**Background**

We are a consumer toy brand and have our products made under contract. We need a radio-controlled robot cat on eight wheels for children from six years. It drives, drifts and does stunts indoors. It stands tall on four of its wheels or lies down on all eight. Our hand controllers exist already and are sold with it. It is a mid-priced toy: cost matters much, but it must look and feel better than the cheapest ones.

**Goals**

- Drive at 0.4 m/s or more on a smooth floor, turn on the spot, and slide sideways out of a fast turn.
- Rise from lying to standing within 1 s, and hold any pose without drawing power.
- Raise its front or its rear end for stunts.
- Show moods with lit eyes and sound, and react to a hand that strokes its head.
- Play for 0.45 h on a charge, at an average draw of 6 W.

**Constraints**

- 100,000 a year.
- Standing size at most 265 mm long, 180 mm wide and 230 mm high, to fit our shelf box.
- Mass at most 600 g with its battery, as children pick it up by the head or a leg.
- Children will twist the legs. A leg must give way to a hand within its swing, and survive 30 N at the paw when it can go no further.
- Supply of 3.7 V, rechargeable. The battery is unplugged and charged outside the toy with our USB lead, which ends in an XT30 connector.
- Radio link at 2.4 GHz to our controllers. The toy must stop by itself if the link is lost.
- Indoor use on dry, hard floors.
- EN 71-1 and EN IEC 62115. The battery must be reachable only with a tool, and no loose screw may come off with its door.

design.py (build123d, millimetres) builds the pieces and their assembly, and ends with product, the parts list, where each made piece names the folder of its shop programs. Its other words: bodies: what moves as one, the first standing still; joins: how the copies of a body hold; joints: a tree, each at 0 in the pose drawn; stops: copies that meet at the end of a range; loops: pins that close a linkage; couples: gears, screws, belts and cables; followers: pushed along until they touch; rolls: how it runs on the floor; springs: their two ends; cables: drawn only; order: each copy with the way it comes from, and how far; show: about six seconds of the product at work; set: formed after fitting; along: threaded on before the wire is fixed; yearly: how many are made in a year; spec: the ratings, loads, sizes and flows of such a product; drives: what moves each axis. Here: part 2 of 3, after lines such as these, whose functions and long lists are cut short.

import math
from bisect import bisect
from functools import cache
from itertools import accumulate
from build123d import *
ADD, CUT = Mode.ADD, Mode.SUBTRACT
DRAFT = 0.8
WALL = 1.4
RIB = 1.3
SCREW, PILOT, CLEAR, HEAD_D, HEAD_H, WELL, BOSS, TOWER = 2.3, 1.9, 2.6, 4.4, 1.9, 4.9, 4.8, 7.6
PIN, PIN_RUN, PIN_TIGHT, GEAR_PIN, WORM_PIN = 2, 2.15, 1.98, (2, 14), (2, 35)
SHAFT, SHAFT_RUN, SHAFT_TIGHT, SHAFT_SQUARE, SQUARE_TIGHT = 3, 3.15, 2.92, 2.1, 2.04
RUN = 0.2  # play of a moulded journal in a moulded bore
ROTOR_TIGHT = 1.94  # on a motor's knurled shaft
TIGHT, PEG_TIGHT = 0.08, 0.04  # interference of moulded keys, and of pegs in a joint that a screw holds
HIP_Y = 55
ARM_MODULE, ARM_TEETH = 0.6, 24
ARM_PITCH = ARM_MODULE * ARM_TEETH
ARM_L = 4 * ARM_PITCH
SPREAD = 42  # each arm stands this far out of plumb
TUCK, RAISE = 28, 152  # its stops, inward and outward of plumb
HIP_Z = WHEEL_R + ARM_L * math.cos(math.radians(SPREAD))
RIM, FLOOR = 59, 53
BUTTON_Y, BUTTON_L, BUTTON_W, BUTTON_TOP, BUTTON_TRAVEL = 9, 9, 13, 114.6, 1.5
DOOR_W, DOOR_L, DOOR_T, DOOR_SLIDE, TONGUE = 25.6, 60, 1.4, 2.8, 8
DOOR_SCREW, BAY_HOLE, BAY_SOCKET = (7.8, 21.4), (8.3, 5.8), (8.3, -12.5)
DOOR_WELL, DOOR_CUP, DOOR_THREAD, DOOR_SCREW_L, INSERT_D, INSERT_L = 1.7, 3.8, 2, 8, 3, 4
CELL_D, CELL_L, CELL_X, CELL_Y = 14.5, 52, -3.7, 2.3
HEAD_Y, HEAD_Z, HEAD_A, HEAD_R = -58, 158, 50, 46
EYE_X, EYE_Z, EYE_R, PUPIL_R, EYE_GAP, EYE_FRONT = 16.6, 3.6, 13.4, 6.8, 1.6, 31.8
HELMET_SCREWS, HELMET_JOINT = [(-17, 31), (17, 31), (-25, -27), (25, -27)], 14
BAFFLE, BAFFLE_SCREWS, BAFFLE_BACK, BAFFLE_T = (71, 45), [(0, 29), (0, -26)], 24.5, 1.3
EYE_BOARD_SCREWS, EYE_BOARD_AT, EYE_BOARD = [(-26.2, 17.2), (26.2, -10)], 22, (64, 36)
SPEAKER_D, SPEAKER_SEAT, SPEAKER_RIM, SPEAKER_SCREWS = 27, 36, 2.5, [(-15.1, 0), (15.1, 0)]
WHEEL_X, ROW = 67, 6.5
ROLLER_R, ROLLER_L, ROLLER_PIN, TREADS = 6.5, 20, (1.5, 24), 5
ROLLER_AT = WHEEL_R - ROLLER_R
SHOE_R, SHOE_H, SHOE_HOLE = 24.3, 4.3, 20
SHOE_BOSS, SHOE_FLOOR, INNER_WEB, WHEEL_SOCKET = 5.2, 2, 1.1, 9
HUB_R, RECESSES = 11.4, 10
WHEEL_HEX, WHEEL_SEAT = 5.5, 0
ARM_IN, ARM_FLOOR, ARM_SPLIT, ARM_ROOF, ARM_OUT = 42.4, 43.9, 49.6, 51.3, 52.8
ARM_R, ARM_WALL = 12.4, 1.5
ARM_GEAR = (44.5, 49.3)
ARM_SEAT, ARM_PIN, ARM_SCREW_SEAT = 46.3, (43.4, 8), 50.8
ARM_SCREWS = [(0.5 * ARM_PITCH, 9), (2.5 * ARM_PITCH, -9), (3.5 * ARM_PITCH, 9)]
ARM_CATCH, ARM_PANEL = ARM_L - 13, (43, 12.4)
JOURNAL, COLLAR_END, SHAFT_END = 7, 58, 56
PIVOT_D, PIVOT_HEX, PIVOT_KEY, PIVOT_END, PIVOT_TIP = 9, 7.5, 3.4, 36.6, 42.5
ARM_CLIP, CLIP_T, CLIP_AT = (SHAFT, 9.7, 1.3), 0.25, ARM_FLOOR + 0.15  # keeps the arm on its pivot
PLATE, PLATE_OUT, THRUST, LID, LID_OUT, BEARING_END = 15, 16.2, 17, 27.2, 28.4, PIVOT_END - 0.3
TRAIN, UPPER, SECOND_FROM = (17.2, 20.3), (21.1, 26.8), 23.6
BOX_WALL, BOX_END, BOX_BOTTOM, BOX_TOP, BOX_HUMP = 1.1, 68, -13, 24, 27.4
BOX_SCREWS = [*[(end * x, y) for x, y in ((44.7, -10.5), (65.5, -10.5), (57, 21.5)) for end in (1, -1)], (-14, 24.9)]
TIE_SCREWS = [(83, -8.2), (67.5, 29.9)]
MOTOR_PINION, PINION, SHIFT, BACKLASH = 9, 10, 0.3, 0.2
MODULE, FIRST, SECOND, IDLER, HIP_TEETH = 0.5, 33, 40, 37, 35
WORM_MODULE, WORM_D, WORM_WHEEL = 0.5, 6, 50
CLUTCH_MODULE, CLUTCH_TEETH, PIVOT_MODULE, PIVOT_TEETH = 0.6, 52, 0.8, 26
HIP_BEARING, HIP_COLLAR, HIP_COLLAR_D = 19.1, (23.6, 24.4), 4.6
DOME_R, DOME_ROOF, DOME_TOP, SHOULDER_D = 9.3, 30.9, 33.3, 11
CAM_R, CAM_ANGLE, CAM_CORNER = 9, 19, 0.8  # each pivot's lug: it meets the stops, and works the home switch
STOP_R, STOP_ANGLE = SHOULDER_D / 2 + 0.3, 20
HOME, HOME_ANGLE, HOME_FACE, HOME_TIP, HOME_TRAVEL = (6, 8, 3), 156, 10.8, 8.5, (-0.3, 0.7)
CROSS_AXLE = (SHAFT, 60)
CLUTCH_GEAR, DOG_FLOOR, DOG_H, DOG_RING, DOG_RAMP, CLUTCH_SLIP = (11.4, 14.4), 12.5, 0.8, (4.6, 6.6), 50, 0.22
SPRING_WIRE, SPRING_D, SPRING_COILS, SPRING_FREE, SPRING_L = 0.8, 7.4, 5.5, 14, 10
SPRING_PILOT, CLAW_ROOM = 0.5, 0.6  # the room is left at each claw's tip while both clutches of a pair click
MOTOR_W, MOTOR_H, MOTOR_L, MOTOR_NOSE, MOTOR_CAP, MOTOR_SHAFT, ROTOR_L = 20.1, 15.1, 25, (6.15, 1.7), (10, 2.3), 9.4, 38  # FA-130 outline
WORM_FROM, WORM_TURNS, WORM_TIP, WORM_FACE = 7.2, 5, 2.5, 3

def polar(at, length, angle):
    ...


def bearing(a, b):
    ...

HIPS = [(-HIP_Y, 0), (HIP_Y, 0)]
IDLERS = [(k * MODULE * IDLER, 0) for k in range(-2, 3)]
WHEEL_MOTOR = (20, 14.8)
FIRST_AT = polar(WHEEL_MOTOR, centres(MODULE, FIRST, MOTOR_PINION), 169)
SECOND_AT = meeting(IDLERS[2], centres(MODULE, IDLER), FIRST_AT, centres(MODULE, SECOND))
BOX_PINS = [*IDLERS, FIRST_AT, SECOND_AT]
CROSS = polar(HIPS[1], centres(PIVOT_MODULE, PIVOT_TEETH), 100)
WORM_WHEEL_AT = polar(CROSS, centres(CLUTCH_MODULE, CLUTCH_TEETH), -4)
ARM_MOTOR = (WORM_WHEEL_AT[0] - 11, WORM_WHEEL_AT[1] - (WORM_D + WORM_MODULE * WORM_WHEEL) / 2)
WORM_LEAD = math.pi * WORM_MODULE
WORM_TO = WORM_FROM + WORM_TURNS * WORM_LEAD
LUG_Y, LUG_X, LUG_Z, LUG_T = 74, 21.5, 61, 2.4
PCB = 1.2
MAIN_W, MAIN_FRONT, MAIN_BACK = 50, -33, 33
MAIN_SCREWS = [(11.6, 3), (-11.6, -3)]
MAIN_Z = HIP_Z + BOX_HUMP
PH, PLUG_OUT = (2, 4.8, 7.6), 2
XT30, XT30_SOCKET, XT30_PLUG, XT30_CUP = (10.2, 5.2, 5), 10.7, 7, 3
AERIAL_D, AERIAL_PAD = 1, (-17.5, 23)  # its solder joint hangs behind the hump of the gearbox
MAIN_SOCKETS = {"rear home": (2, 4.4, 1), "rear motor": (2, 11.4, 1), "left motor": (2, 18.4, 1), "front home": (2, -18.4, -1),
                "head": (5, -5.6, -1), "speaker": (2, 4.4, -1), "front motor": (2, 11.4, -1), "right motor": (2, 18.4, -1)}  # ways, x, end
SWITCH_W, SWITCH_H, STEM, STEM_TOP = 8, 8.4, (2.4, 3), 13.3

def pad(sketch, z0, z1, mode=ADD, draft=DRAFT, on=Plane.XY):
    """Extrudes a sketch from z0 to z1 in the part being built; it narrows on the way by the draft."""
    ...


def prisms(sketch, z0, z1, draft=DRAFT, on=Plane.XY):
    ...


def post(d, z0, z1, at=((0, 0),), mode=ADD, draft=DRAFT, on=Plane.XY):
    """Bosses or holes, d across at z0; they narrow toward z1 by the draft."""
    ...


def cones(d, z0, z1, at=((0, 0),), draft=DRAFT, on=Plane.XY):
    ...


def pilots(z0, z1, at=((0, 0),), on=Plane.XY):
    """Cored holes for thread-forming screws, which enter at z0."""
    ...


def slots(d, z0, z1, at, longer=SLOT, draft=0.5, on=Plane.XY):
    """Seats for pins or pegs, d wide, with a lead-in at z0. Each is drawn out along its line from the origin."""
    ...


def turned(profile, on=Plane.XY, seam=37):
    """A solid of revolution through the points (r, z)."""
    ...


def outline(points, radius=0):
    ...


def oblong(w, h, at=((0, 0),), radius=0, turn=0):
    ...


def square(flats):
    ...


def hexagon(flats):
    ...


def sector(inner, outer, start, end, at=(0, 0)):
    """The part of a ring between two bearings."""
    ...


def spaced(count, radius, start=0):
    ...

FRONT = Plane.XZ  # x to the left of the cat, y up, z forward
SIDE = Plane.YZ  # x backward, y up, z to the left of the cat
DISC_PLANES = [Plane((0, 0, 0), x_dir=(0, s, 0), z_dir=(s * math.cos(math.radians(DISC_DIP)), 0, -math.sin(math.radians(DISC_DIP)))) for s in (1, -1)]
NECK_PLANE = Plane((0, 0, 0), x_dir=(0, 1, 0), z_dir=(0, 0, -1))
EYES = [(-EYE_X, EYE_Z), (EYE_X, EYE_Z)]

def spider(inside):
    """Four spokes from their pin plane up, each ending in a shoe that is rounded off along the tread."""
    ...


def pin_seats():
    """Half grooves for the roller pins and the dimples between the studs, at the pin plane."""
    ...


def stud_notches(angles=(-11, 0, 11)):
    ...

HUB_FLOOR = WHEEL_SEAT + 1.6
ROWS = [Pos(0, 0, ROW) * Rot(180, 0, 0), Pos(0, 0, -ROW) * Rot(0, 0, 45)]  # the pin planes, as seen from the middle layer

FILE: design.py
def make_middle_hub():
    with BuildPart() as hub:
        add(turned([(HUB_R - 1.1, -ROW), (HUB_R, -ROW), (HUB_R + 0.12, 0), (HUB_R, ROW), (HUB_R - 1.1, ROW), (HUB_R - 1.2, HUB_FLOOR), (0, HUB_FLOOR), (0, WHEEL_SEAT), (HUB_R - 1.2, WHEEL_SEAT)]))
        spoke = prisms(oblong(9, 2.6, [(HUB_R + 3.5, 0)]), 0, SHOE_H, 1.5)[0]
        shoes = spider([(21.6, SHOE_H), (21.4, SHOE_FLOOR), (17.5, SHOE_FLOOR), (17.4, 0)])
        row = shoes.fuse(*[Rot(0, 0, 90 * k) * spoke for k in range(4)], *cones(4.5, 0.5, SHOE_H, spaced(4, SHOE_HOLE))).cut(*pin_seats(), *stud_notches())
        add([place * row for place in ROWS])
        # Four slots centre the outer layer, whose pegs grip across them
        slots(PILOT, 0, SHOE_H, spaced(4, SHOE_HOLE), on=Plane(ROWS[0]))
        # Bosses for the inner layer's screws, and a hexagon socket for the axle
        post(4.4, SHOE_H, SHOE_BOSS, spaced(4, SHOE_HOLE), on=Plane(ROWS[1]))
        pilots(0, SHOE_BOSS, spaced(4, SHOE_HOLE), Plane(ROWS[1]))
        post(WHEEL_SOCKET, WHEEL_SEAT, -ROW - 1.5)
        pad(hexagon(WHEEL_HEX + 0.1), WHEEL_SEAT, -ROW - 2, CUT, -0.5)
        add(turned([(0, -ROW - 0.4), (2.8, -ROW - 0.4), (3.6, -ROW - 1.6), (0, -ROW - 1.6)]), mode=CUT)
        post(CLEAR, WHEEL_SEAT, HUB_FLOOR, mode=CUT, draft=0)
    return hub.part


# Arms: x runs from the hip to the foot, z out from the cat's middle plane

ARM_AXES = [(k * ARM_PITCH, 0) for k in range(5)]


def arm_outline(inset=0):
    with BuildSketch() as s:
        with Locations((ARM_L / 2, 0)):
            SlotCenterToCenter(ARM_L, 2 * (ARM_R - inset))
    return s.sketch


def catches(w, h):
    """The lugs on an arm's seam: two near the foot and one at the hip's end."""
    return oblong(w, h, [(ARM_CATCH, ARM_R), (ARM_CATCH, -ARM_R)], 0.5) + oblong(h, w, [(-ARM_R, 0)], 0.5)


def pivot_key(grow=0):
    """A hexagon with one corner cut off, so that the arm fits its pivot in one way only."""
    with BuildSketch() as s:
        add(hexagon(PIVOT_HEX + grow))
        add(oblong(4, 10, [(-PIVOT_KEY - grow / 2 - 2, 0)]), mode=CUT)
    return s.sketch


def make_arm_case():
    with BuildPart() as case:
        pad(arm_outline(), ARM_SPLIT, ARM_IN, draft=1)
        fillet(case.edges().group_by(Axis.Z)[0], 1.6)
        pad(arm_outline(ARM_WALL), ARM_SPLIT, ARM_FLOOR, CUT, 1)
        pad(arm_outline(5), ARM_IN - 1, ARM_IN + 0.35, CUT, 0)
        post(7.4, ARM_IN + 0.5, ARM_IN - 0.1, ARM_AXES[1:], draft=10)
        pad(oblong(1, 2 * ARM_R - 9, [(2.5 * ARM_PITCH, 0)]), ARM_IN + 0.5, ARM_IN + 0.05, draft=0)
        pad(catches(6, 2.8), ARM_SPLIT, ARM_SPLIT - 2.8)
        # Pivot socket, pin seats and screw bosses
        post(12.4, ARM_IN + 0.5, PIVOT_END)
        post(5, ARM_FLOOR, ARM_SEAT, ARM_AXES[1:4])
        post(6, ARM_FLOOR, ARM_SEAT, ARM_AXES[4:])
        post(BOSS, ARM_SPLIT, ARM_FLOOR - 0.2, ARM_SCREWS, draft=-DRAFT)
        pad(pivot_key(), PIVOT_END, PIVOT_TIP + 0.1, CUT, 0.5)
        post(SHAFT + 1, PIVOT_TIP, ARM_FLOOR, mode=CUT, draft=0)
        pad(pivot_key(0.6), PIVOT_END, PIVOT_END + 0.6, CUT, 35)
        post(PIN_TIGHT, ARM_PIN[0], ARM_SEAT, ARM_AXES[1:4], CUT, 0)
        bore(SHAFT_RUN, ARM_SEAT, ARM_PIN[0] - 0.1, ARM_AXES[4:])
        pilots(ARM_SPLIT, ARM_FLOOR - 0.2, ARM_SCREWS)
    return case.part


def make_arm_cover():
    with BuildPart() as cover:
        pad(arm_outline(), ARM_SPLIT, ARM_OUT, draft=1)
        fillet(cover.edges().group_by(Axis.Z)[-1], 1)
        pad(arm_outline(ARM_WALL), ARM_SPLIT, ARM_ROOF, CUT, 1)
        pad(catches(6, 2.8), ARM_SPLIT, ARM_SPLIT + 1.4)
        pad(oblong(*ARM_PANEL, [(ARM_L / 2, 0)], 2), ARM_OUT - 0.3, ARM_OUT, CUT, 0)
        # Bearing collars, pin seats and screw wells
        post(6.6, ARM_SPLIT, ARM_ROOF + 0.2, ARM_SCREWS, draft=0)
        post(5, ARM_SPLIT, ARM_ROOF + 0.2, ARM_AXES[1:4], draft=0)
        post(JOURNAL + 3.2, ARM_SPLIT, ARM_ROOF + 0.2, ARM_AXES[::4], draft=0)
        post(JOURNAL + 2.8, ARM_OUT, COLLAR_END, ARM_AXES[::4])
        bore(JOURNAL + RUN, ARM_SPLIT, COLLAR_END, ARM_AXES[::4], 0.5)
        # The middle pin places the cover, and the other two clock it in slots along the arm
        seat = PIN + 0.05, ARM_SPLIT, sum(ARM_PIN) + 0.2
        bore(*seat, ARM_AXES[2:3])
        slots(*seat, ARM_AXES[1::2], draft=0)
        post(WELL - 0.2, ARM_SCREW_SEAT, ARM_OUT, ARM_SCREWS, CUT, 0)
        post(CLEAR, ARM_SPLIT, ARM_OUT, ARM_SCREWS, CUT, 0)
    return cover.part


# Gears and shafts, all; z counts from the cat's middle plane.
# Every mesh, worm, journal and clutch ramp gets PTFE grease for plastics as it is fitted

def teeth(module, count):
    """A 20 degree involute wheel with a tooth on its x axis; pinions are shifted."""
    shift, addendum = (SHIFT, 0.95) if count <= PINION else (0, 1)
    r, angle = module * count / 2, math.radians(20)
    base, tip, root = r * math.cos(angle), r + module * (addendum + shift), r - module * (1.25 - shift)
    involute = lambda a: math.tan(a) - a
    half = lambda at: math.degrees((math.pi / 2 + 2 * shift * math.tan(angle) - BACKLASH / 2) / count + involute(angle) - involute(math.acos(min(base / at, 1))))
    foot = root if base - root < 0.25 * module else base
    edges = []
    for k in range(count):
        point = lambda at, side, n=k: Vector(polar((0, 0), at, 360 * n / count + side * half(at)))
        rising, falling = ([point(at, side) for at in (foot, (foot + tip) / 2, tip)] for side in (-1, 1))
        edges += [Edge.make_three_point_arc(*rising), Edge.make_line(rising[-1], falling[-1]), Edge.make_three_point_arc(*falling[::-1]), Edge.make_line(point(root, 1), point(root, -1, k + 1))]
        if foot > root:
            edges += [Edge.make_line(point(root, -1), rising[0]), Edge.make_line(falling[0], point(root, 1))]
    face = Face(Wire(edges))
    return face if face.normal_at().Z > 0 else -face


def wheel(module, count, z0, z1):
    extrude(Pos(0, 0, z0) * teeth(module, count), z1 - z0)


def recess(inner, outer, z0, z1):
    """Cores out a wheel between its hub and its rim, from z0 to z1."""
    add(turned([(inner, z0), (outer, z0), (outer - 0.1, z1), (inner + 0.1 * bool(inner), z1)]), mode=CUT)


def bore(d, z0, z1, at=((0, 0),), draft=0):
    """Bores with a lead-in at z0."""
    way, taper = math.copysign(0.3, z1 - z0), abs(z1 - z0) * math.tan(math.radians(draft))
    add([turned([(0, z0), (d / 2 + 0.2, z0), (d / 2, z0 + way), (d / 2 - taper, z1), (0, z1)], Plane((x, y, 0))) for x, y in at], mode=CUT)


PINION_SPAN, IDLER_END = (TRAIN[0] + 0.2, PLATE + MOTOR_SHAFT + 1), SECOND_FROM - 0.3


def make_motor_pinion():
    """It is pressed on until the shaft meets the floor of its bore."""
    with BuildPart() as gear:
        wheel(MODULE, MOTOR_PINION, *PINION_SPAN)
        bore(ROTOR_TIGHT, PINION_SPAN[0], PLATE + MOTOR_SHAFT)
    return gear.part


def make_first_gear():
    with BuildPart() as gear:
        wheel(MODULE, FIRST, *TRAIN)
        wheel(MODULE, PINION, TRAIN[1], UPPER[1])
        recess(2.3, 6.4, TRAIN[0], TRAIN[1] - 1.1)
        bore(PIN_RUN, TRAIN[0], UPPER[1])
    return gear.part


def make_second_gear():
    with BuildPart() as gear:
        wheel(MODULE, PINION, TRAIN[0], SECOND_FROM)
        wheel(MODULE, SECOND, SECOND_FROM, UPPER[1])
        recess(2.3, 8.1, UPPER[1], SECOND_FROM + 1.1)
        bore(PIN_RUN, UPPER[1], TRAIN[0])
    return gear.part


def make_idler():
    with BuildPart() as gear:
        wheel(MODULE, IDLER, *TRAIN)
        recess(2.1, 7.5, TRAIN[1], TRAIN[0] + 1)
        post(4.2, TRAIN[1], IDLER_END, draft=0.5)
        bore(PIN_RUN, TRAIN[0], IDLER_END)
    return gear.part


def make_hip_gear():
    """Cupped over the long bearing of its shaft, and pressed on up to the collar."""
    with BuildPart() as gear:
        wheel(MODULE, HIP_TEETH, *TRAIN)
        recess(0, 6.9, TRAIN[0], HIP_BEARING + 0.2)
        post(6.2, TRAIN[1], HIP_COLLAR[0])
        bore(SHAFT_TIGHT, HIP_COLLAR[0], HIP_BEARING + 0.2)
    return gear.part


def make_pivot():
    """The hollow pivot of an arm, with its gear and lug. It runs in the lid, and on the hip shaft just outside the shaft's own bearing."""
    floor, web, shoulder = HIP_COLLAR[1] + 0.15, UPPER[1] - WALL, DOME_ROOF - 0.15
    with BuildSketch() as lug:
        add(sector(SHOULDER_D / 2 - 0.5, CAM_R, 180 - CAM_ANGLE, 180 + CAM_ANGLE))
        fillet(lug.vertices().group_by(Axis.X)[0], CAM_CORNER)
    with BuildPart() as pivot:
        wheel(PIVOT_MODULE, PIVOT_TEETH, *UPPER)
        recess(0, 8, UPPER[0], web)
        post(HIP_COLLAR_D + 1, web, floor)
        post(SHOULDER_D, UPPER[1], shoulder)
        pad(lug.sketch, UPPER[1], shoulder - 0.3)
        post(PIVOT_D, shoulder, PIVOT_END, draft=0.5)
        pad(pivot_key(TIGHT), PIVOT_END, PIVOT_TIP - 0.6, draft=0.5)
        pad(pivot_key(-0.1), PIVOT_TIP - 0.6, PIVOT_TIP, draft=30)
        recess(3, 4.2, web, shoulder - WALL)
        post(1.8, web, shoulder - 1.5, [(2.2 - CAM_R, 0)], CUT)
        bore(SHAFT_RUN, floor, shoulder)
        post(SHAFT_RUN, shoulder, PIVOT_TIP, mode=CUT, draft=-0.6)
    return pivot.part


def dogs(z0, z1, start):
    """The ramps of a clutch. There are as many as a cross pinion has teeth, so that each click moves the arm by one tooth."""
    run = DOG_H * math.tan(math.radians(DOG_RAMP)) / 2
    half = lambda r: r * math.tan(math.pi / PINION / 2) - 0.02
    ramp = lambda r: Wire.make_polygon([(r, -half(r) - run, z0), (r, half(r) + run, z0), (r, half(r) - run, z1), (r, run - half(r), z1)])
    return [Rot(0, 0, start + 360 * k / PINION) * Solid.make_loft([ramp(r) for r in DOG_RING], True) for k in range(PINION)]


def make_cross_pinion():
    """It turns on the cross axle, is driven through its dogs, and bears against the lid on a small collar."""
    face, neck = DOG_FLOOR + DOG_H, UPPER[0] - 0.3
    with BuildPart() as gear:
        post(2 * DOG_RING[1] + 0.8, face, PLATE - 0.4, draft=0)
        add(dogs(face, DOG_FLOOR, 180 / PINION))
        post(10.2, PLATE - 0.4, neck, draft=0.5)
        wheel(PIVOT_MODULE, PINION, neck, UPPER[1])
        post(4.8, UPPER[1], LID - 0.02, draft=0)
        recess(2.6, 3.9, face, neck - 1.3)
        bore(SHAFT_RUN, LID - 0.02, face)
    return gear.part


def make_clutch_gear():
    """Each arm has one. It slides back on the axle when its ramps pass; a claw keeps the two of a pair in phase, and guides the spring."""
    seat, guide = SPRING_L / 2, SPRING_D / 2 - SPRING_WIRE - 0.15
    root = seat - SPRING_PILOT
    with BuildPart() as gear:
        wheel(CLUTCH_MODULE, CLUTCH_TEETH, *CLUTCH_GEAR)
        recess(0, 13.6, CLUTCH_GEAR[1], DOG_FLOOR)
        add(dogs(DOG_FLOOR, DOG_FLOOR + DOG_H, 0))
        post(SPRING_D, CLUTCH_GEAR[0], seat, draft=0.5)
        post(2 * guide, seat, 2 * DOG_H + CLAW_ROOM - root, draft=0.5)
        pad(oblong(8, 4, [(0, -1.95)]), root, -seat, CUT, -0.5)
        bore(SHAFT_RUN, DOG_FLOOR, -seat)
    return gear.part


def make_clutch_spring():
    with BuildPart() as spring:
        Cylinder(SPRING_D / 2, SPRING_L, align=(Align.CENTER, Align.CENTER, Align.MIN))
        Hole(SPRING_D / 2 - SPRING_WIRE)
    return spring.part


def make_worm_wheel():
    """A pinion at each end drives the clutch gear of one arm."""
    half, neck, end = WORM_FACE / 2, CLUTCH_GEAR[0] - DOG_H - 0.6, PLATE - 0.3
    with BuildPart() as gear:
        wheel(WORM_MODULE, WORM_WHEEL, -half, half)
        recess(3.95, 10.7, half, 1.2 - half)
        for side in (1, -1):
            post(7.75, side * half, side * neck, draft=0.6)
            wheel(CLUTCH_MODULE, PINION, *sorted((side * neck, side * end)))
            bore(PIN_RUN, side * end, 0)
    return gear.part


def make_worm():
    """Single start, right hand, 4.8 degrees of lead: it locks itself. z counts from the motor's face; the shaft's end stops in its bore."""
    tip, root = WORM_D / 2 + 0.95 * WORM_MODULE, WORM_D / 2 - 1.25 * WORM_MODULE
    half = lambda r: 360 * (WORM_LEAD / 4 - 0.05 - (r - WORM_D / 2) * math.tan(math.radians(20))) / WORM_LEAD
    point = lambda r, a: Vector(*polar((0, 0), r, a), WORM_FROM)
    radii = [tip + (root - tip) * k / 6 for k in range(7)]
    section = Face(Wire([*[Edge.make_spline([point(r, side * half(r)) for r in radii]) for side in (1, -1)],
                         Edge.make_three_point_arc(point(tip, -half(tip)), point(tip, 0), point(tip, half(tip))),
                         Edge.make_three_point_arc(point(root, half(root)), point(root, 180), point(root, -half(root)))]))
    turn = Solid.extrude_linear_with_rotation(section, (0, 0, WORM_FROM), (0, 0, WORM_LEAD), 360)
    with BuildPart() as worm:
        add([Pos(0, 0, k * WORM_LEAD) * turn for k in range(WORM_TURNS)])
        # The thread runs out in a chamfer at each end
        for end, way in ((WORM_FROM, 1), (WORM_TO, -1)):
            add(turned([(root + 0.05, end - way * 0.05), (tip + 0.2, end - way * 0.05), (tip + 0.2, end + way * 1.1)]), mode=CUT)
        post(2 * root - 0.4, 2, WORM_TO + 0.3, draft=0)
        post(WORM_TIP, WORM_TO, WORM_TO + WORM_TIP, draft=0)
        bore(ROTOR_TIGHT, 2, MOTOR_SHAFT)
        post(1.3, MOTOR_SHAFT, WORM_TO - 1, mode=CUT)
    return worm.part


def make_arm_idler():
    with BuildPart() as gear:
        wheel(ARM_MODULE, ARM_TEETH, *ARM_GEAR)
        recess(0, 5.1, ARM_GEAR[0], ARM_SEAT + 0.2)
        recess(2.1, 5.2, ARM_GEAR[1], ARM_SEAT + 1.3)
        bore(PIN_RUN, ARM_SEAT + 0.2, ARM_GEAR[1])
    return gear.part


def make_axle_gear():
    """The end gears of an arm; each is pressed home on the square of its shaft, and carries a wheel on a hexagon."""
    end = WHEEL_X + WHEEL_SEAT
    with BuildPart() as gear:
        wheel(ARM_MODULE, ARM_TEETH, *ARM_GEAR)
        recess(0, 5.1, ARM_GEAR[0], ARM_SEAT + 0.2)
        post(JOURNAL, ARM_GEAR[1], COLLAR_END + 0.6, draft=0.5)
        pad(hexagon(WHEEL_HEX), end, COLLAR_END + 0.6, draft=-0.5)
        pad(square(SQUARE_TIGHT), ARM_SEAT, SHAFT_END, CUT, 0)
        add(turned([(0, ARM_SEAT), (2, ARM_SEAT), (0.9, ARM_SEAT + 1.1), (0, ARM_SEAT + 1.1)]), mode=CUT)
        pilots(end, SHAFT_END + 1.5)
    return gear.part


HIP_SHAFT_L, FOOT_SHAFT_L, SQUARE_L, SHAFT_CHAMFER = SHAFT_END - PLATE + 0.1, SHAFT_END - ARM_PIN[0] - 0.1, SHAFT_END - ARM_SEAT - 0.2, 0.3


def shaft(length):
    with BuildPart() as part:
        post(SHAFT, -length, -SQUARE_L, draft=0)
        chamfer(part.edges().sort_by(Axis.Z)[0], SHAFT_CHAMFER)
        pad(square(SHAFT_SQUARE), -SQUARE_L, 0, draft=0)
    return part.part


def make_hip_shaft():
    """Knurled under the hip gear. Its collar stops that gear, and holds the shaft in behind the pivot; z = 0 is its outer end."""
    with BuildPart() as part:
        add(shaft(HIP_SHAFT_L))
        post(HIP_COLLAR_D, HIP_COLLAR[0] - SHAFT_END, HIP_COLLAR[1] - SHAFT_END, draft=0)
    return part.part


def make_foot_shaft():
    return shaft(FOOT_SHAFT_L)


# Gearbox housing. Two equal halves face each other; x runs along the cat, y up, z out from the middle plane

def rounded(corners):
    """An outline from corners (x, y, radius)."""
    with BuildSketch() as s:
        add(outline([c[:2] for c in corners]))
        for x, y, radius in corners:
            fillet(s.vertices().sort_by_distance((x, y, 0))[0], radius)
    return s.sketch


def side_box(inset=0):
    half = [(BOX_END - inset, BOX_BOTTOM + inset, 2.5 - inset), (BOX_END - inset, BOX_TOP - inset, 8 - inset), (23.2 - inset / 3, BOX_TOP - inset, 3 + inset), (18.5 - inset / 3, BOX_HUMP - inset, 4 - inset)]
    return rounded([*half, *[(-x, y, r) for x, y, r in half[::-1]]])


WORM_BACK, WORM_FLOOR = ARM_MOTOR[0] - MOTOR_L - 0.1, ARM_MOTOR[1] - MOTOR_H / 2 - 0.05


def worm_box(end, grow=0):
    """The room of an arm drive. Its top runs from round the clutch gears to round the worm wheel."""
    large, small = CLUTCH_MODULE * (CLUTCH_TEETH / 2 + 1) + 0.5 + grow, WORM_MODULE * (WORM_WHEEL / 2 + 1) + 0.6 + grow
    lean = math.radians(bearing(CROSS, WORM_WHEEL_AT)) + math.acos((large - small) / math.dist(CROSS, WORM_WHEEL_AT))
    top = lambda x: CROSS[1] + (large - (x - CROSS[0]) * math.cos(lean)) / math.sin(lean)
    back, far, bottom = WORM_BACK - grow, WORM_WHEEL_AT[0] + small, WORM_FLOOR - grow
    return rounded([(end * x, y, r) for x, y, r in ((back, bottom, 0.5 + grow), (far, bottom, 0.9 + grow), (far, top(far), small), (back, top(back), large))])


def motor_outline(grow=0, at=(0, 0)):
    with BuildSketch() as s:
        with Locations(at):
            Circle(MOTOR_W / 2 + grow)
            Rectangle(MOTOR_W + 10, MOTOR_H + 2 * grow, mode=Mode.INTERSECT)
    return s.sketch


def flipped(at):
    return -at[0], at[1]


ALONG = Plane((0, ARM_MOTOR[1], 0), x_dir=(0, 0, -1), z_dir=(1, 0, 0))  # on the axis of the worms
UPWARD = Plane((0, 0, 0), x_dir=(0, 0, 1), z_dir=(0, 1, 0))


def board_pilot():
    return cones(PILOT, BOX_HUMP + 0.5, BOX_HUMP - 5.8, MAIN_SCREWS[:1], 0, UPWARD)[0]


def make_gearbox_half():
    face, axis = ARM_MOTOR
    rib = lambda x, top, z: pad(oblong(1.2, top - WORM_FLOOR + 0.5, [(x, (top + WORM_FLOOR - 0.5) / 2)]), z, PLATE + 0.5, draft=-0.5)
    crosses, worm_pins, tail, tie_pilots = [CROSS, flipped(CROSS)], [WORM_WHEEL_AT, flipped(WORM_WHEEL_AT)], flipped(WHEEL_MOTOR), [flipped(xy) for xy in TIE_SCREWS]
    with BuildPart() as half:
        # The side box holds the wheel train, and each worm box an arm drive, whose motor lies on its nose and its rear boss
        pad(side_box(), PLATE, PLATE_OUT, draft=0)
        pad(side_box(), PLATE_OUT, LID, draft=0.5)
        pad(side_box(BOX_WALL), LID, PLATE_OUT, CUT, 0.5)
        for end in (1, -1):
            pad(worm_box(end, BOX_WALL + 0.15), PLATE, PLATE_OUT, draft=0)
            pad(worm_box(end, BOX_WALL + 0.15), PLATE, 0, draft=0.5)
            pad(worm_box(end), PLATE, 0, CUT, -0.5)
            rib(end * (face + 0.8), axis + 2, 0)
            rib(end * (face + WORM_TO + 1.1), axis + 2.4, 0)
            rib(end * (face - 6), axis, MOTOR_W / 2 + 0.1)
            post(MOTOR_NOSE[0] + 0.1, end * (face - 1), end * (face + 2), mode=CUT, draft=0, on=ALONG)
            post(MOTOR_CAP[0] + 0.15, end * (WORM_BACK + 1), end * (WORM_BACK - 2), mode=CUT, draft=0, on=ALONG)
            post(WORM_TIP + RUN, end * (face + WORM_TO), end * (face + WORM_TO + 2.2), mode=CUT, draft=0, on=ALONG)
            pad(oblong(5, 10, [(end * (WORM_BACK + 1), CROSS[1] + 8)]), 4.4, 0, CUT, -2)
            pad(oblong(8, LUG_T, [(end * LUG_Y, LUG_Z - HIP_Z + LUG_T / 2)]), LUG_X, PLATE_OUT - 0.5, draft=-0.5)
            pad(oblong(8, LUG_T, [(end * LUG_Y, LUG_Z - HIP_Z + LUG_T / 2)]), LUG_X, LUG_X + 3, draft=0.5)
            post(CLEAR, -10, -2, [(LUG_X, end * LUG_Y)], CUT, 0, UPWARD)
            pad(oblong(CLEAR, 4, [(end * LUG_Y, LUG_Z - HIP_Z + LUG_T / 2)]), LUG_X, LUG_X + 3, CUT, -2)
        # The wheel motor stands in a socket here; the other half has a ring for its rear boss, and a cheek that clocks it while the halves close
        pad(motor_outline(RIB, WHEEL_MOTOR), PLATE, PLATE - 6, draft=0.5)
        pad(motor_outline(0.1, WHEEL_MOTOR), PLATE, PLATE - 6, CUT, -0.5)
        pad(motor_outline(0.5, WHEEL_MOTOR), PLATE - 6, PLATE - 5.2, CUT, 30)
        post(MOTOR_NOSE[0] + 0.1, PLATE, PLATE_OUT, [WHEEL_MOTOR], CUT, 0)
        post(MOTOR_CAP[0] + 2.6, PLATE, MOTOR_L - PLATE + 0.2, [tail], draft=0.5)
        bore(MOTOR_CAP[0] + 0.2, MOTOR_L - PLATE + 0.2, PLATE, [tail], 0.5)
        pad(oblong(9, 1.2, [(tail[0], tail[1] - MOTOR_H / 2 - 0.7)]), PLATE, 7, draft=0.5)
        # Bosses and seats
        post(4.4, PLATE_OUT, THRUST, BOX_PINS)
        post(4.4, PLATE, PLATE - 1.1, [*IDLERS, SECOND_AT])
        post(4.4, PLATE_OUT, WORM_PIN[1] / 2 + 1.2, worm_pins)
        post(6, PLATE_OUT, HIP_BEARING, HIPS)
        post(BOSS - 0.2, LID, PLATE_OUT, BOX_SCREWS, draft=-0.5)
        post(TOWER - 0.7, 0, PLATE_OUT, TIE_SCREWS, draft=-0.5)
        post(BOSS + 0.4, 0, PLATE_OUT, tie_pilots, draft=-0.5)
        pad(oblong(BOSS, 6.8, [(MAIN_SCREWS[0][1], BOX_HUMP - 3.4)]), PLATE, MAIN_SCREWS[0][0] - 2.4, draft=0.5)
        add(board_pilot(), mode=CUT)
        bore(PIN_TIGHT, THRUST, PLATE, BOX_PINS)
        bore(PIN_TIGHT, PLATE, WORM_PIN[1] / 2 + 0.05, worm_pins)
        bore(SHAFT_RUN, HIP_BEARING, PLATE, HIPS)
        bore(10.7, PLATE, PLATE_OUT, crosses)
        pilots(LID, THRUST, BOX_SCREWS)
        post(WELL - 0.2, WALL, PLATE_OUT, TIE_SCREWS, CUT, -0.5)
        post(CLEAR, 0, WALL, TIE_SCREWS, CUT, 0)
        pilots(0, 7.4, tie_pilots)
        post(3.2, PLATE_OUT, 8.6, tie_pilots, CUT)
    return half.part


HOME_AT = Plane(Location((*HIPS[1], LID_OUT), HOME_ANGLE))  # x runs from the hip out through the home switch


def home_window():
    return prisms(oblong(HOME[0] + 6, 4, [(HOME_FACE + HOME[0] / 2, 0)]), 0, DOME_TOP - LID_OUT + 0.5, -1, HOME_AT)[0]

def make_gearbox_lid():
    """A dome carries each pivot's bearing to the three screws round it, and holds the stops of its lug."""
    crosses, upper, outer, pin_end = [CROSS, flipped(CROSS)], BOX_SCREWS[4:6], [xy for xy in IDLERS if xy[0]], PLATE + GEAR_PIN[1] + 0.15
    with BuildPart() as lid:
        pad(side_box(0.1), LID, LID_OUT, draft=0)
        post(2 * DOME_R + 5.8, LID_OUT, DOME_TOP, HIPS, draft=10)  # its foot reaches to the heads of the lower screws
        post(PIVOT_D + 3, DOME_TOP, BEARING_END, HIPS)
        post(SHAFT + 2.8, LID_OUT, CROSS_AXLE[1] / 2 + 1.2, crosses)
        post(4.4, LID_OUT, pin_end + 1, BOX_PINS)
        # Bosses keep the idlers in their track; the middle one is cut back for the second gear
        post(4.4, LID, SECOND_FROM, outer)
        pad(sector(1.3, 2.5, *(bearing(IDLERS[2], SECOND_AT) + a for a in (80, 280))), LID, SECOND_FROM)
        for hip, screw in zip(HIPS[::-1], upper):
            on = Plane(Location((*hip, 0), bearing(hip, screw)))
            pad(oblong(13.5, 1.1, [(16, -3.2), (16, 3.2)]), LID_OUT, DOME_TOP - 0.4, on=on)
            for turn in (45, 135):
                pad(oblong(2 * DOME_R + 1, 1, [hip], turn=turn), DOME_TOP, DOME_TOP + 2)
        # The home switch is pressed into a cradle, and reaches the lug through a window
        middle = [(HOME_FACE + HOME[0] / 2, 0)]
        pad(oblong(HOME[0] + 2.2, HOME[1] + 2.2, middle, 1), 0, HOME[2], on=HOME_AT)
        pad(oblong(HOME[0] - TIGHT, HOME[1] - TIGHT, middle), 0, DOME_TOP - LID_OUT + 0.5, CUT, 0, HOME_AT)
        post(2 * DOME_R + 0.1, LID, DOME_ROOF, HIPS, CUT)
        # The two stops are the ends of one cored block, which bears a hand that forces the arm
        for end, hip in zip((-1, 1), HIPS):
            first, last = sorted(90 + end * stop for stop in (RAISE + CAM_ANGLE, 360 - TUCK - CAM_ANGLE))
            pad(sector(STOP_R, DOME_R + 0.5, first, last, hip), DOME_ROOF + 0.1, LID)
            pad(sector(STOP_R + RIB, DOME_R, first + STOP_ANGLE, last - STOP_ANGLE, hip), LID, DOME_ROOF, CUT)
        add(home_window(), mode=CUT)
        bore(PIVOT_D + RUN, DOME_ROOF, BEARING_END, HIPS, 0.5)
        bore(SHAFT - 0.02, LID, CROSS_AXLE[1] / 2 + 0.05, crosses)
        # The three pins in the middle place the lid. The outer idlers' pins lie in slots along their row, whose flanks take the tooth loads
        bore(PIN_RUN, LID, pin_end, [xy for xy in BOX_PINS if xy not in outer])
        slots(PIN_RUN, SECOND_FROM, pin_end, outer)
        post(CLEAR, LID, LID_OUT, BOX_SCREWS, CUT, 0)
    return lid.part



def board(w, h, middle, holes):
    with BuildPart() as part:
        extrude(oblong(w, h, [middle], 2), PCB)
        post(CLEAR, 0, PCB, holes, CUT, 0)
    return part.part


def make_main_board():
    return board(MAIN_W, MAIN_BACK - MAIN_FRONT, (0, (MAIN_BACK + MAIN_FRONT) / 2), MAIN_SCREWS)


def make_eye_board():
    return board(*EYE_BOARD, (0, EYE_Z), EYE_BOARD_SCREWS)


def make_screw(length):
    with BuildPart() as screw:
        add(turned([(0, -length), (0.25, -length), (SCREW / 2, 0.8 * SCREW - length), (SCREW / 2, 0), (HEAD_D / 2, 0), (HEAD_D / 2, 1.1), (1.45, HEAD_H), (0, HEAD_H)]))
        for turn in (0, 90):
            pad(oblong(2.2, 0.5, turn=turn), HEAD_H, 0.9, CUT, 0)
    return screw.part


def make_pin(d, length):
    with BuildPart() as pin:
        Cylinder(d / 2, length, align=(Align.CENTER, Align.CENTER, Align.MIN))
        chamfer(pin.edges().filter_by(GeomType.CIRCLE), 0.2)
    return pin.part


def make_door_screw():
    r = DOOR_THREAD / 2
    with BuildPart() as screw:
        add(turned([(0, -DOOR_SCREW_L), (0.75, -DOOR_SCREW_L), (r, 0.25 - DOOR_SCREW_L), (r, 0), (2 * r, 0), (2 * r, 0.7), (1.2, 1.6), (0, 1.6)]))
        for turn in (0, 90):
            pad(oblong(1.9, 0.45, turn=turn), 1.6, 0.7, CUT, 0)
    return screw.part


def make_insert():
    with BuildPart() as insert:
        post(INSERT_D, 0, -INSERT_L, draft=0)
        post(DOOR_THREAD, 0, -INSERT_L, mode=CUT, draft=0)
    return insert.part


def make_clip(shaft, d, h):
    """A push-on washer, whose four tongues bite the shaft."""
    tip, root, rim = shaft / 2 - 0.03, (shaft + d) / 4, d / 2
    with BuildPart() as clip:
        add(turned([(rim, 0), (rim, CLIP_T), (root, CLIP_T), (tip, h), (tip, h - CLIP_T), (root - 0.1, 0)]))
        for turn in (0, 90):
            pad(oblong(1.8 * root, shaft / 5, turn=turn), 0, h, CUT, 0)
    return clip.part


MOTOR_TAGS = [(x, MOTOR_H / 2 + 1.4, 1.6 - MOTOR_L) for x in (-3, 3)]


def make_motor():
    with BuildPart() as can:
        extrude(motor_outline(), -MOTOR_L)
        post(MOTOR_CAP[0], -MOTOR_L, -MOTOR_L - MOTOR_CAP[1], draft=0)
        post(MOTOR_NOSE[0], 0, MOTOR_NOSE[1], draft=0)
        pad(oblong(1.5, 1.6, [(x, y - 0.8) for x, y, _ in MOTOR_TAGS]), MOTOR_TAGS[0][2] - 0.2, MOTOR_TAGS[0][2] + 0.2, draft=0)
        post(PIN + 0.06, MOTOR_NOSE[1], -MOTOR_L - MOTOR_CAP[1], mode=CUT, draft=0)
    return can.part


def make_motor_shaft():
    with BuildPart() as rotor:
        post(PIN, MOTOR_SHAFT - ROTOR_L, MOTOR_SHAFT, draft=0)
    return rotor.part


HOME_TAGS = [(HOME_FACE + HOME[0] + 2.6, y, HOME[2] / 2) for y in (-1.2, 1.2)]


def make_home_switch():
    with BuildPart() as switch:
        extrude(oblong(*HOME[:2], [(HOME_FACE + HOME[0] / 2, 0)]), HOME[2])
        pad(oblong(1 + HOME_TRAVEL[1] - HOME_TRAVEL[0], 5.1, [(HOME_FACE + 3 + sum(HOME_TRAVEL) / 2, 0)]), 0.55, HOME[2] - 0.55, CUT, 0)
        pad(oblong(3, 3.5, [(HOME_FACE + 1.5, 0)]), 0.55, HOME[2] - 0.55, CUT, 0)
        pad(oblong(3, 0.8, [(x - 1.5, y) for x, y, _ in HOME_TAGS]), HOME[2] / 2 - 0.15, HOME[2] / 2 + 0.15, draft=0)
    return switch.part


def make_home_plunger():
    with BuildPart() as plunger:
        with BuildSketch(Plane.XY.offset(0.6)):
            with Locations((HOME_TIP + 2.5, 0)):
                Circle(2.5)
            add(oblong(20, 3.4, [(HOME_TIP, 0)]), mode=Mode.INTERSECT)
            add(oblong(2.5, 3.4, [(HOME_FACE + 1.5, 0)]))
            add(oblong(1, 5, [(HOME_FACE + 3, 0)]))
        extrude(amount=HOME[2] - 1.2)
    return plunger.part


def make_battery():
    with BuildPart() as cell:
        Cylinder(CELL_D / 2, CELL_L)
        fillet(cell.edges().filter_by(GeomType.CIRCLE), 1)
    return cell.part


def make_speaker():
    """Its cone faces -z."""
    r = SPEAKER_D / 2
    with BuildPart() as speaker:
        add(turned([(0, 0.8), (4, 1.6), (r - 1.4, 0.5), (r - 1.4, 0), (r, 0), (r, SPEAKER_RIM), (r - 2.4, SPEAKER_RIM), (7, 3.6), (7, 5.4), (0, 5.4)]))
        pad(oblong(2, 2.4, [(-2, -9.4), (2, -9.4)]), SPEAKER_RIM, 3.8, draft=0)
    return speaker.part


def make_socket(ways):
    """z = 0 is its mouth, y = 0 its back."""
    pitch, high, length = PH
    with BuildPart() as socket:
        extrude(oblong(pitch * (ways + 1) - 0.1, high, [(0, high / 2)]), -length)
        extrude(oblong(pitch * ways + 0.8, high - 1.6, [(0, high / 2)]), -4.8, mode=CUT)
        extrude(oblong(1.4, 1, [(0, high - 0.4)]), -4, mode=CUT)
    return socket.part


def make_plug(ways):
    pitch, high, _ = PH
    with BuildPart() as plug:
        extrude(oblong(pitch * ways + 0.86, high - 1.6, [(0, high / 2)]), -4.8)
        extrude(oblong(1.2, 0.7, [(0, high - 0.5)]), -3.8)
        extrude(oblong(pitch * ways + 1.8, high - 0.4, [(0, high / 2)]), PLUG_OUT)
    return plug.part


XT30_POLES = [(-XT30[2] / 2, 0), (XT30[2] / 2, 0)]


def xt30_outline(inset=0):
    """One end is square and one bevelled, which keys the pair."""
    w, h = XT30[0] / 2 - inset, XT30[1] / 2 - inset
    return outline([(-w, -h), (w - 1.2, -h), (w, 1.2 - h), (w, h - 1.2), (w - 1.2, h), (-w, h)])


def make_power_socket():
    with BuildPart() as socket:
        extrude(xt30_outline(), -XT30_SOCKET)
        extrude(xt30_outline(0.65), -5.4, mode=CUT)
        post(2.6, -XT30_SOCKET, -XT30_SOCKET - XT30_CUP, XT30_POLES, draft=0)
    return socket.part


def make_power_plug():
    with BuildPart() as plug:
        extrude(xt30_outline(), XT30_PLUG)
        extrude(xt30_outline(0.63), -5.4)
        post(2.6, XT30_PLUG, XT30_PLUG + XT30_CUP, XT30_POLES, draft=0)
    return plug.part


def make_aerial():
    """A quarter wave at 2.4 GHz."""
    with BuildPart() as aerial:
        with BuildLine(SIDE) as path:
            FilletPolyline((0, 0), (0, 8), (24, 8), radius=3)
        with BuildSketch():
            Circle(AERIAL_D / 2)
        sweep(path=path.line)
    return aerial.part


def make_switch():
    with BuildPart() as switch:
        extrude(oblong(SWITCH_W, SWITCH_W), SWITCH_H)
        pad(oblong(5.2, 5.2), 3 - BUTTON_TRAVEL + 2, SWITCH_H - 1.5, CUT, 0)
        pad(oblong(STEM[0] + 0.2, STEM[1] + 0.2), 5, SWITCH_H, CUT, 0)
    return switch.part


def make_switch_plunger():
    with BuildPart() as plunger:
        pad(oblong(5, 5), 5, SWITCH_H - 1.5, draft=0)
        pad(oblong(*STEM), 5, STEM_TOP, draft=0)
    return plunger.part


# Where each copy stands, and what moves with what

PLACES, BODIES, JOINS, JOINTS, STOPS, COUPLES, LOOPS, CABLES = {}, {"frame": []}, [], [], [], [], [], []
UP, DOWN, FORWARD, BACKWARD = [0, 0, 1], [0, 0, -1], [0, -1, 0], [0, 1, 0]
HEAD = Pos(0, HEAD_Y, HEAD_Z)
FACE = HEAD * FRONT.location
FLIP = Rot(180, 0, 0)
SIDES = {"left": Pos(0, 0, HIP_Z) * SIDE.location, "right": Pos(0, 0, HIP_Z) * Rot(0, 0, 180) * SIDE.location}
OUTWARD = {"left": [1, 0, 0], "right": [-1, 0, 0]}
PAIR = {("left", 1): "rear", ("left", -1): "front", ("right", 1): "front", ("right", -1): "rear"}


def fit(name, place=Location(), body="frame", held=None, by="press"):
    """Places the next copy of a piece."""
    PLACES.setdefault(name, []).append(place)
    copy = f"{name}-{len(PLACES[name])}"
    BODIES.setdefault(body, []).append(copy)
    if held:
        JOINS.append([copy, held, by])
    return copy


def spot(place, x=0, y=0, z=0):
    return [round(v, 3) for v in (place * Pos(x, y, z)).position]


def heading(place, x=0, y=0, z=1):
    return [round(v, 5) for v in (place * Pos(x, y, z)).position - place.position]


def at(place, xy, z=0, turn=0):
    return place * Pos(*xy, z) * Rot(0, 0, turn)


def hinge(body, on, place, z=0, axis=(1, 0, 0), **more):
    JOINTS.append({"name": body, "type": "hinge", "on": on, "moves": body, "at": spot(place, z=z), "axis": list(axis), **more})


def gears(follower, driver):
    """Each is (joint, copy, teeth)."""
    COUPLES.append({"follows": follower[0], "drive": driver[0], "ratio": -driver[2] / follower[2], "between": [follower[1], driver[1]]})


def meshed(turn, count, here, there, other):
    """How a wheel at there must stand to mesh with the one at here."""
    line = bearing(here, there)
    return line + 180 + 180 / other + (line - turn) * count / other


def put(copies, way=None, travel=30):
    return {"put": [copies] if isinstance(copies, str) else list(copies), **({"from": way, "travel": travel} if way else {})}


def group(name, steps, way, travel):
    return [{"group": name, "steps": steps}, put("@" + name, way, travel)]


def screws(length, place, points, z, body="frame", flip=False):
    return [fit(f"Screw {length}", at(place, xy, z) * (FLIP if flip else Location()), body) for xy in points]


def back(way):
    return [-v for v in way]


def fit_wheel(body, place, out):
    """Three hub layers hold two staggered rows of four rollers; a screw holds the wheel on its axle."""
    middle = fit("Middle hub", place, body)
    steps, rollers = [put(middle)], []
    for n, row in enumerate(ROWS):
        seats = [place * row * Rot(0, 0, 45 + 90 * k) * Pos(ROLLER_AT, 0, 0) * Rot(90, 0, 0) for k in range(4)]
        threading = []
        for k, seat in enumerate(seats):
            name = f"{body} roller {4 * n + k + 1}"
            rollers.append(fit("Roller", seat, name))
            hinge(name, body, seat, axis=heading(seat))
            threading.append(put(fit("Roller pin", seat * Pos(0, 0, -ROLLER_PIN[1] / 2), body), heading(seat), 26))
        steps += group(f"{body} row {n + 1}", [put(rollers[-4:]), *threading], back(out) if n else out, 15)
        if n == 0:
            steps.append(put(fit("Outer hub", place * Pos(0, 0, ROW), body, middle), out, 15))
    inner = place * ROWS[1] * FLIP
    steps += [put(fit("Inner hub", inner, body), back(out), 15), put(screws(6, inner, spaced(4, SHOE_HOLE), WALL, body), back(out), 12)]
    return [*group(body, steps, out, 35), put(screws(10, place, [(0, 0)], HUB_FLOOR + RIB, body), out, 25)], rollers


HALVES, LIDS = ({side: fit(name, frame) for side, frame in SIDES.items()} for name in ("Gearbox half", "Gearbox lid"))


def fit_leg(side, end):
    """One corner: the hip shaft inside the hollow pivot, the arm with its five gears, and two wheels."""
    frame, out, corner = SIDES[side], OUTWARD[side], f"{PAIR[side, end]} {side}"
    turn = end * SPREAD - 90
    place = at(frame, (end * HIP_Y, 0), 0, turn)
    arm, drive, hip, foot = (f"{corner} {part}" for part in ("arm", "hip shaft", "hip wheel", "foot wheel"))
    swing = (-SPREAD - TUCK, RAISE - SPREAD) if PAIR[side, end] == "rear" else (SPREAD - RAISE, SPREAD + TUCK)
    hinge(arm, "frame", place, BEARING_END, range=list(swing))
    pivot = fit("Pivot", place, arm)
    STOPS.extend({"joint": arm, "at": angle, "between": [pivot, LIDS[side]]} for angle in swing)
    case = fit("Arm case", place, arm, pivot)
    pins = [fit("Arm pin", at(place, xy, ARM_PIN[0]), arm, case) for xy in ARM_AXES[1:4]]
    train, phase = [], -turn
    for k, xy in enumerate(ARM_AXES):
        body = hip if k == 0 else foot if k == 4 else f"{corner} arm idler {k}"
        hinge(body, arm, at(place, xy), ARM_GEAR[1])
        train.append((body, fit("Axle gear" if body in (hip, foot) else "Arm idler", at(place, xy, 0, phase), body), ARM_TEETH))
        phase = meshed(phase, ARM_TEETH, (0, 0), (1, 0), ARM_TEETH)
    for a, b in zip(train, train[1:]):
        gears(b, a)
    hinge(drive, "frame", place, HIP_BEARING)
    hip_shaft, foot_shaft = fit("Hip shaft", at(place, ARM_AXES[0], SHAFT_END, -turn), drive), fit("Foot shaft", at(place, ARM_AXES[4], SHAFT_END, -turn), foot, train[4][1])
    LOOPS.append({"between": [drive, hip], "at": spot(at(place, ARM_AXES[0], SHAFT_END - SQUARE_L / 2, -turn), SHAFT_SQUARE / 2), "axis": [1, 0, 0]})
    steps = group(arm, [put(case), put(pins, out, 12)], out, 25)
    steps += [put(fit("Arm clip", place * Pos(0, 0, CLIP_AT), drive, hip_shaft, "clamp"), out, 15), put(foot_shaft, out, 15), *[put(copy, out, 20) for _, copy, _ in train]]
    steps += [put(fit("Arm cover", place, arm), out, 25), put(screws(6, place, ARM_SCREWS, ARM_SCREW_SEAT, arm), out, 12)]
    for body, xy in ((hip, ARM_AXES[0]), (foot, ARM_AXES[4])):
        wheel_steps, rollers = fit_wheel(body, at(place, xy, WHEEL_X, -turn), out)
        steps += wheel_steps
    return {"arm": (arm, pivot, PIVOT_TEETH), "drive": drive, "shaft": hip_shaft, "foot": foot, "rollers": rollers, "steps": steps, "turn": turn}


LEGS = {(side, end): fit_leg(side, end) for side in SIDES for end in (-1, 1)}
MOTORS = {}


def fit_motor(name, place, axis):
    can, rotor = fit("Motor", place), fit("Motor shaft", place, name)
    hinge(name, "frame", place, axis=axis)
    MOTORS[name] = {"place": place, "by": [can, rotor]}
    return can, rotor


def fit_wheel_drive(side):
    """Three spur stages to the middle idler, and idlers from there to both hips."""
    frame, out = SIDES[side], OUTWARD[side]
    pins = [fit("Gear pin", at(frame, xy, PLATE), held=HALVES[side]) for xy in BOX_PINS]
    row, phase, steps = [], 0, []
    places = [HIPS[0], *IDLERS, HIPS[1]]
    counts = [HIP_TEETH, *[IDLER] * len(IDLERS), HIP_TEETH]
    for k, (xy, count) in enumerate(zip(places, counts)):
        phase = meshed(phase, counts[k - 1], places[k - 1], xy, count) if k else 0
        if count == HIP_TEETH:
            leg = LEGS[side, 1 if k else -1]
            row.append((leg["drive"], fit("Hip gear", at(frame, xy, 0, phase), leg["drive"], leg["shaft"]), count))
            steps += group(leg["drive"], [put(leg["shaft"]), put(row[-1][1], back(out), 15)], out, 25)
        else:
            row.append((name := f"{side} idler {k}", fit("Idler", at(frame, xy, 0, phase), name), count))
            hinge(name, "frame", at(frame, xy), TRAIN[1])
            steps.append(put(row[-1][1], out, 20))
        if xy == IDLERS[2]:
            second_turn = meshed(phase, IDLER, xy, SECOND_AT, PINION)
    for a, b in zip(row, row[1:]):
        gears(b, a) if side == "left" else gears(a, b)
    first_turn = meshed(second_turn, SECOND, SECOND_AT, FIRST_AT, PINION)
    names = [f"{side} {part}" for part in ("second gear", "first gear", "motor")]
    second, first = fit("Second gear", at(frame, SECOND_AT, 0, second_turn), names[0]), fit("First gear", at(frame, FIRST_AT, 0, first_turn), names[1])
    hinge(names[0], "frame", at(frame, SECOND_AT), UPPER[0])
    hinge(names[1], "frame", at(frame, FIRST_AT), UPPER[0])
    can, rotor = fit_motor(names[2], at(frame, WHEEL_MOTOR, PLATE), (1, 0, 0))
    pinion = fit("Motor pinion", at(frame, WHEEL_MOTOR, 0, meshed(first_turn, FIRST, FIRST_AT, WHEEL_MOTOR, MOTOR_PINION)), names[2], rotor)
    gears((names[0], second, PINION), row[3])
    gears((names[1], first, PINION), (names[0], second, SECOND))
    gears((names[2], pinion, MOTOR_PINION), (names[1], first, FIRST))
    return {"gears": [put(pins, out, 20), *steps, put(first, out, 20), put(second, out, 20)],
            "motor": group(names[2], [put([can, rotor]), put(pinion, out, 20)], OUTWARD["left"], 50)}


def fit_arm_drive(side):
    """The worm wheel turns two clutch gears on a fixed axle, and each of these turns one pivot through its clutch and cross pinion."""
    frame, pair = SIDES[side], PAIR[side, 1]
    worm_wheel, motor, home = (f"{pair} {part}" for part in ("worm wheel", "motor", "home"))
    turn = meshed(LEGS[side, 1]["turn"], PIVOT_TEETH, HIPS[1], CROSS, PINION)
    place, wheel_turn = at(frame, CROSS, 0, turn), meshed(turn, CLUTCH_TEETH, CROSS, WORM_WHEEL_AT, PINION)
    hinge(worm_wheel, "frame", at(frame, WORM_WHEEL_AT))
    parts = {"wheel": fit("Worm wheel", at(frame, WORM_WHEEL_AT, 0, wheel_turn), worm_wheel), "seats": [],
             "axle": fit("Cross axle", at(frame, CROSS, -CROSS_AXLE[1] / 2)), "pin": fit("Worm wheel pin", at(frame, WORM_WHEEL_AT, -WORM_PIN[1] / 2))}
    for hand in SIDES:
        clutch, seat = f"{pair} {hand} clutch", place if hand == side else place * FLIP
        hinge(clutch, "frame", seat, PLATE)
        parts[hand, "pinion"], parts[hand, "gear"] = fit("Cross pinion", seat, clutch), fit("Clutch gear", seat, clutch)
        meshes = [(LEGS[hand, 1 if hand == side else -1]["arm"], (clutch, parts[hand, "pinion"], PINION)), ((clutch, parts[hand, "gear"], CLUTCH_TEETH), (worm_wheel, parts["wheel"], PINION))]
        for slow, fast in meshes if hand == "left" else meshes[::-1]:
            gears(fast, slow) if hand == "left" else gears(slow, fast)
        JOINS.extend([[parts["axle"], LIDS[hand], "press"], [parts["pin"], HALVES[hand], "press"]])
        parts["seats"].append([clutch, spot(seat, z=SPRING_L / 2)])
    parts["spring"] = fit("Clutch spring", place * Pos(0, 0, -SPRING_L / 2), f"{pair} left clutch")
    seat = frame * ALONG.location * Pos(0, 0, ARM_MOTOR[0])
    can, rotor = fit_motor(motor, seat, (0, 1, 0))
    gap = WORM_WHEEL_AT[0] - ARM_MOTOR[0] + WORM_LEAD * ((wheel_turn - 270) * WORM_WHEEL / 360 + 0.5)
    worm = fit("Worm", seat * Rot(0, 0, 90 - 360 * (gap - WORM_FROM) / WORM_LEAD), motor, rotor)
    parts["motor"] = group(motor, [put([can, rotor]), put(worm, heading(seat), 20)], OUTWARD["left"], 45)
    gears((motor, worm, 1), (worm_wheel, parts["wheel"], WORM_WHEEL))
    # The lug presses the home switch from the stance until the arms stand level
    parts["cradle"] = cradle = frame * HOME_AT.location
    parts["switch"] = [fit("Home switch", cradle, held=LIDS[side]), fit("Home plunger", cradle, home)]
    JOINTS.append({"name": home, "type": "slide", "on": "frame", "moves": home, "at": spot(cradle, HOME_FACE, 0, HOME[2] / 2), "axis": heading(cradle, 1, 0, 0), "range": list(HOME_TRAVEL)})
    STOPS.extend({"joint": home, "at": end, "between": parts["switch"]} for end in HOME_TRAVEL)
    parts["follower"] = {"joint": home, "between": [parts["switch"][1], LEGS[side, 1]["arm"][1]], "toward": -1}
    return parts


def fit_gearbox():
    """The right side gets its gears and lid. Turned over, it is filled with the arm drives and motors; the left half and its gears and lid follow."""
    trains, left = {side: fit_wheel_drive(side) for side in SIDES}, OUTWARD["left"]
    each = lambda *keys: put([drive[key] for drive in ARM_DRIVES.values() for key in keys], left, 65)

    def outside(side):
        out = OUTWARD[side]
        return [*trains[side]["gears"], put([LEGS[side, end]["arm"][1] for end in (-1, 1)], out, 45), put(LIDS[side], out, 40),
                put(screws(6, SIDES[side], BOX_SCREWS, LID_OUT), out, 12), put(ARM_DRIVES[side]["switch"], out, 12)]

    steps = [put(HALVES["right"]), *outside("right"), each("axle", "pin"), each(("right", "pinion")), each(("right", "gear")), each("wheel")]
    steps += [*ARM_DRIVES["right"]["motor"], *ARM_DRIVES["left"]["motor"], each("spring"), each(("left", "gear")), each(("left", "pinion"))]
    steps += [*trains["right"]["motor"], *trains["left"]["motor"], put(HALVES["left"], left, 50)]
    return [*steps, *[put(screws(8, frame, TIE_SCREWS, WALL), OUTWARD[side], 30) for side, frame in SIDES.items()], *outside("left")]


def fit_connector(kind, place, carrier=None):
    socket = fit(f"{kind} socket", place, held=carrier, by="solder")
    return socket, fit(f"{kind} plug", place, held=socket)


def mouth(x, y, end, z):
    """A side-entry socket on a board at height z, which opens toward +y or -y."""
    return Plane((x, y, z), x_dir=(-end, 0, 0), z_dir=(0, end, 0)).location


ARM_DRIVES = {side: fit_arm_drive(side) for side in SIDES}
GEARBOX = fit_gearbox()

BOARD = Pos(0, 0, MAIN_Z)
MAIN = fit("Main board", BOARD)
MOUTHS = {name: BOARD * mouth(x, MAIN_BACK if end > 0 else MAIN_FRONT, end, PCB) for name, (_, x, end) in MAIN_SOCKETS.items()}
CONNECTORS = {name: fit_connector(f"{MAIN_SOCKETS[name][0]}-way", place, MAIN) for name, place in MOUTHS.items()}
SWITCH_AT = BOARD * Pos(0, BUTTON_Y, PCB)
SWITCH = [fit("Switch", SWITCH_AT, held=MAIN, by="solder"), fit("Switch plunger", SWITCH_AT, "button")]
JOINTS.append({"name": "button", "type": "slide", "on": "frame", "moves": "button", "at": spot(SWITCH_AT, z=SWITCH_H), "axis": DOWN, "range": [0, BUTTON_TRAVEL], "holds_by": SWITCH})
STOPS.extend({"joint": "button", "at": end, "between": SWITCH} for end in (0, BUTTON_TRAVEL))

EYE_BOARD_PLACE = FACE * Pos(0, 0, EYE_BOARD_AT - PCB)
EYE_MOUTH = EYE_BOARD_PLACE * Rot(0, 180, 0) * mouth(0, EYE_Z - EYE_BOARD[1] / 2, -1, 0)
SPEAKER_AT = FACE * Pos(0, 0, -SPEAKER_SEAT)
BAY_MOUTH = Plane((*BAY_SOCKET, FLOOR + DOOR_T + XT30[0] / 2 + 0.05), x_dir=DOWN, z_dir=FORWARD).location


def fit_head():
    front, baffle, eye_board = fit("Helmet front", HEAD), fit("Eye baffle", FACE), fit("Eye board", EYE_BOARD_PLACE)
    socket, plug = fit_connector("5-way", EYE_MOUTH, eye_board)
    arcs = [fit("Eye diffuser", at(FACE, eye, EYE_FRONT, turn), held=baffle, by="glue") for eye in EYES for turn in (0, 180)]
    steps = [put(front), put([fit(f"{side} ear insert", HEAD, held=front, by="glue") for side in ("Left", "Right")], FORWARD, 15), put(fit("Visor", HEAD), BACKWARD, 60)]
    steps += group("eyes", [put(baffle), put(arcs, FORWARD, 10), *group("eye board", [put(eye_board), put(socket, BACKWARD, 10)], BACKWARD, 15),
                            put(screws(6, FACE, EYE_BOARD_SCREWS, EYE_BOARD_AT - PCB, flip=True), BACKWARD, 12), put(plug, DOWN, 8)], BACKWARD, 55)
    steps += [put(screws(6, FACE, BAFFLE_SCREWS, BAFFLE_BACK, flip=True), BACKWARD, 40), {"put": [fit("Touch pad", HEAD, held=front, by="glue")], "path": [[0, 0, -6], [0, 35, 0]]}]
    steps += [put([fit("Side disc", HEAD * plane.location) for plane in DISC_PLANES], BACKWARD, 45), put(fit("Neck", HEAD * NECK_PLANE.location), BACKWARD, 50)]
    steps += group("helmet rear", [put(fit("Helmet rear", HEAD)), put(fit("Speaker", SPEAKER_AT), FORWARD, 60),
                                   put(screws(8, FACE, SPEAKER_SCREWS, SPEAKER_RIM - SPEAKER_SEAT), FORWARD, 60)], BACKWARD, 50)
    return [*steps, put(screws(8, FACE, HELMET_SCREWS, HELMET_JOINT - WALL, flip=True), BACKWARD, 65)]
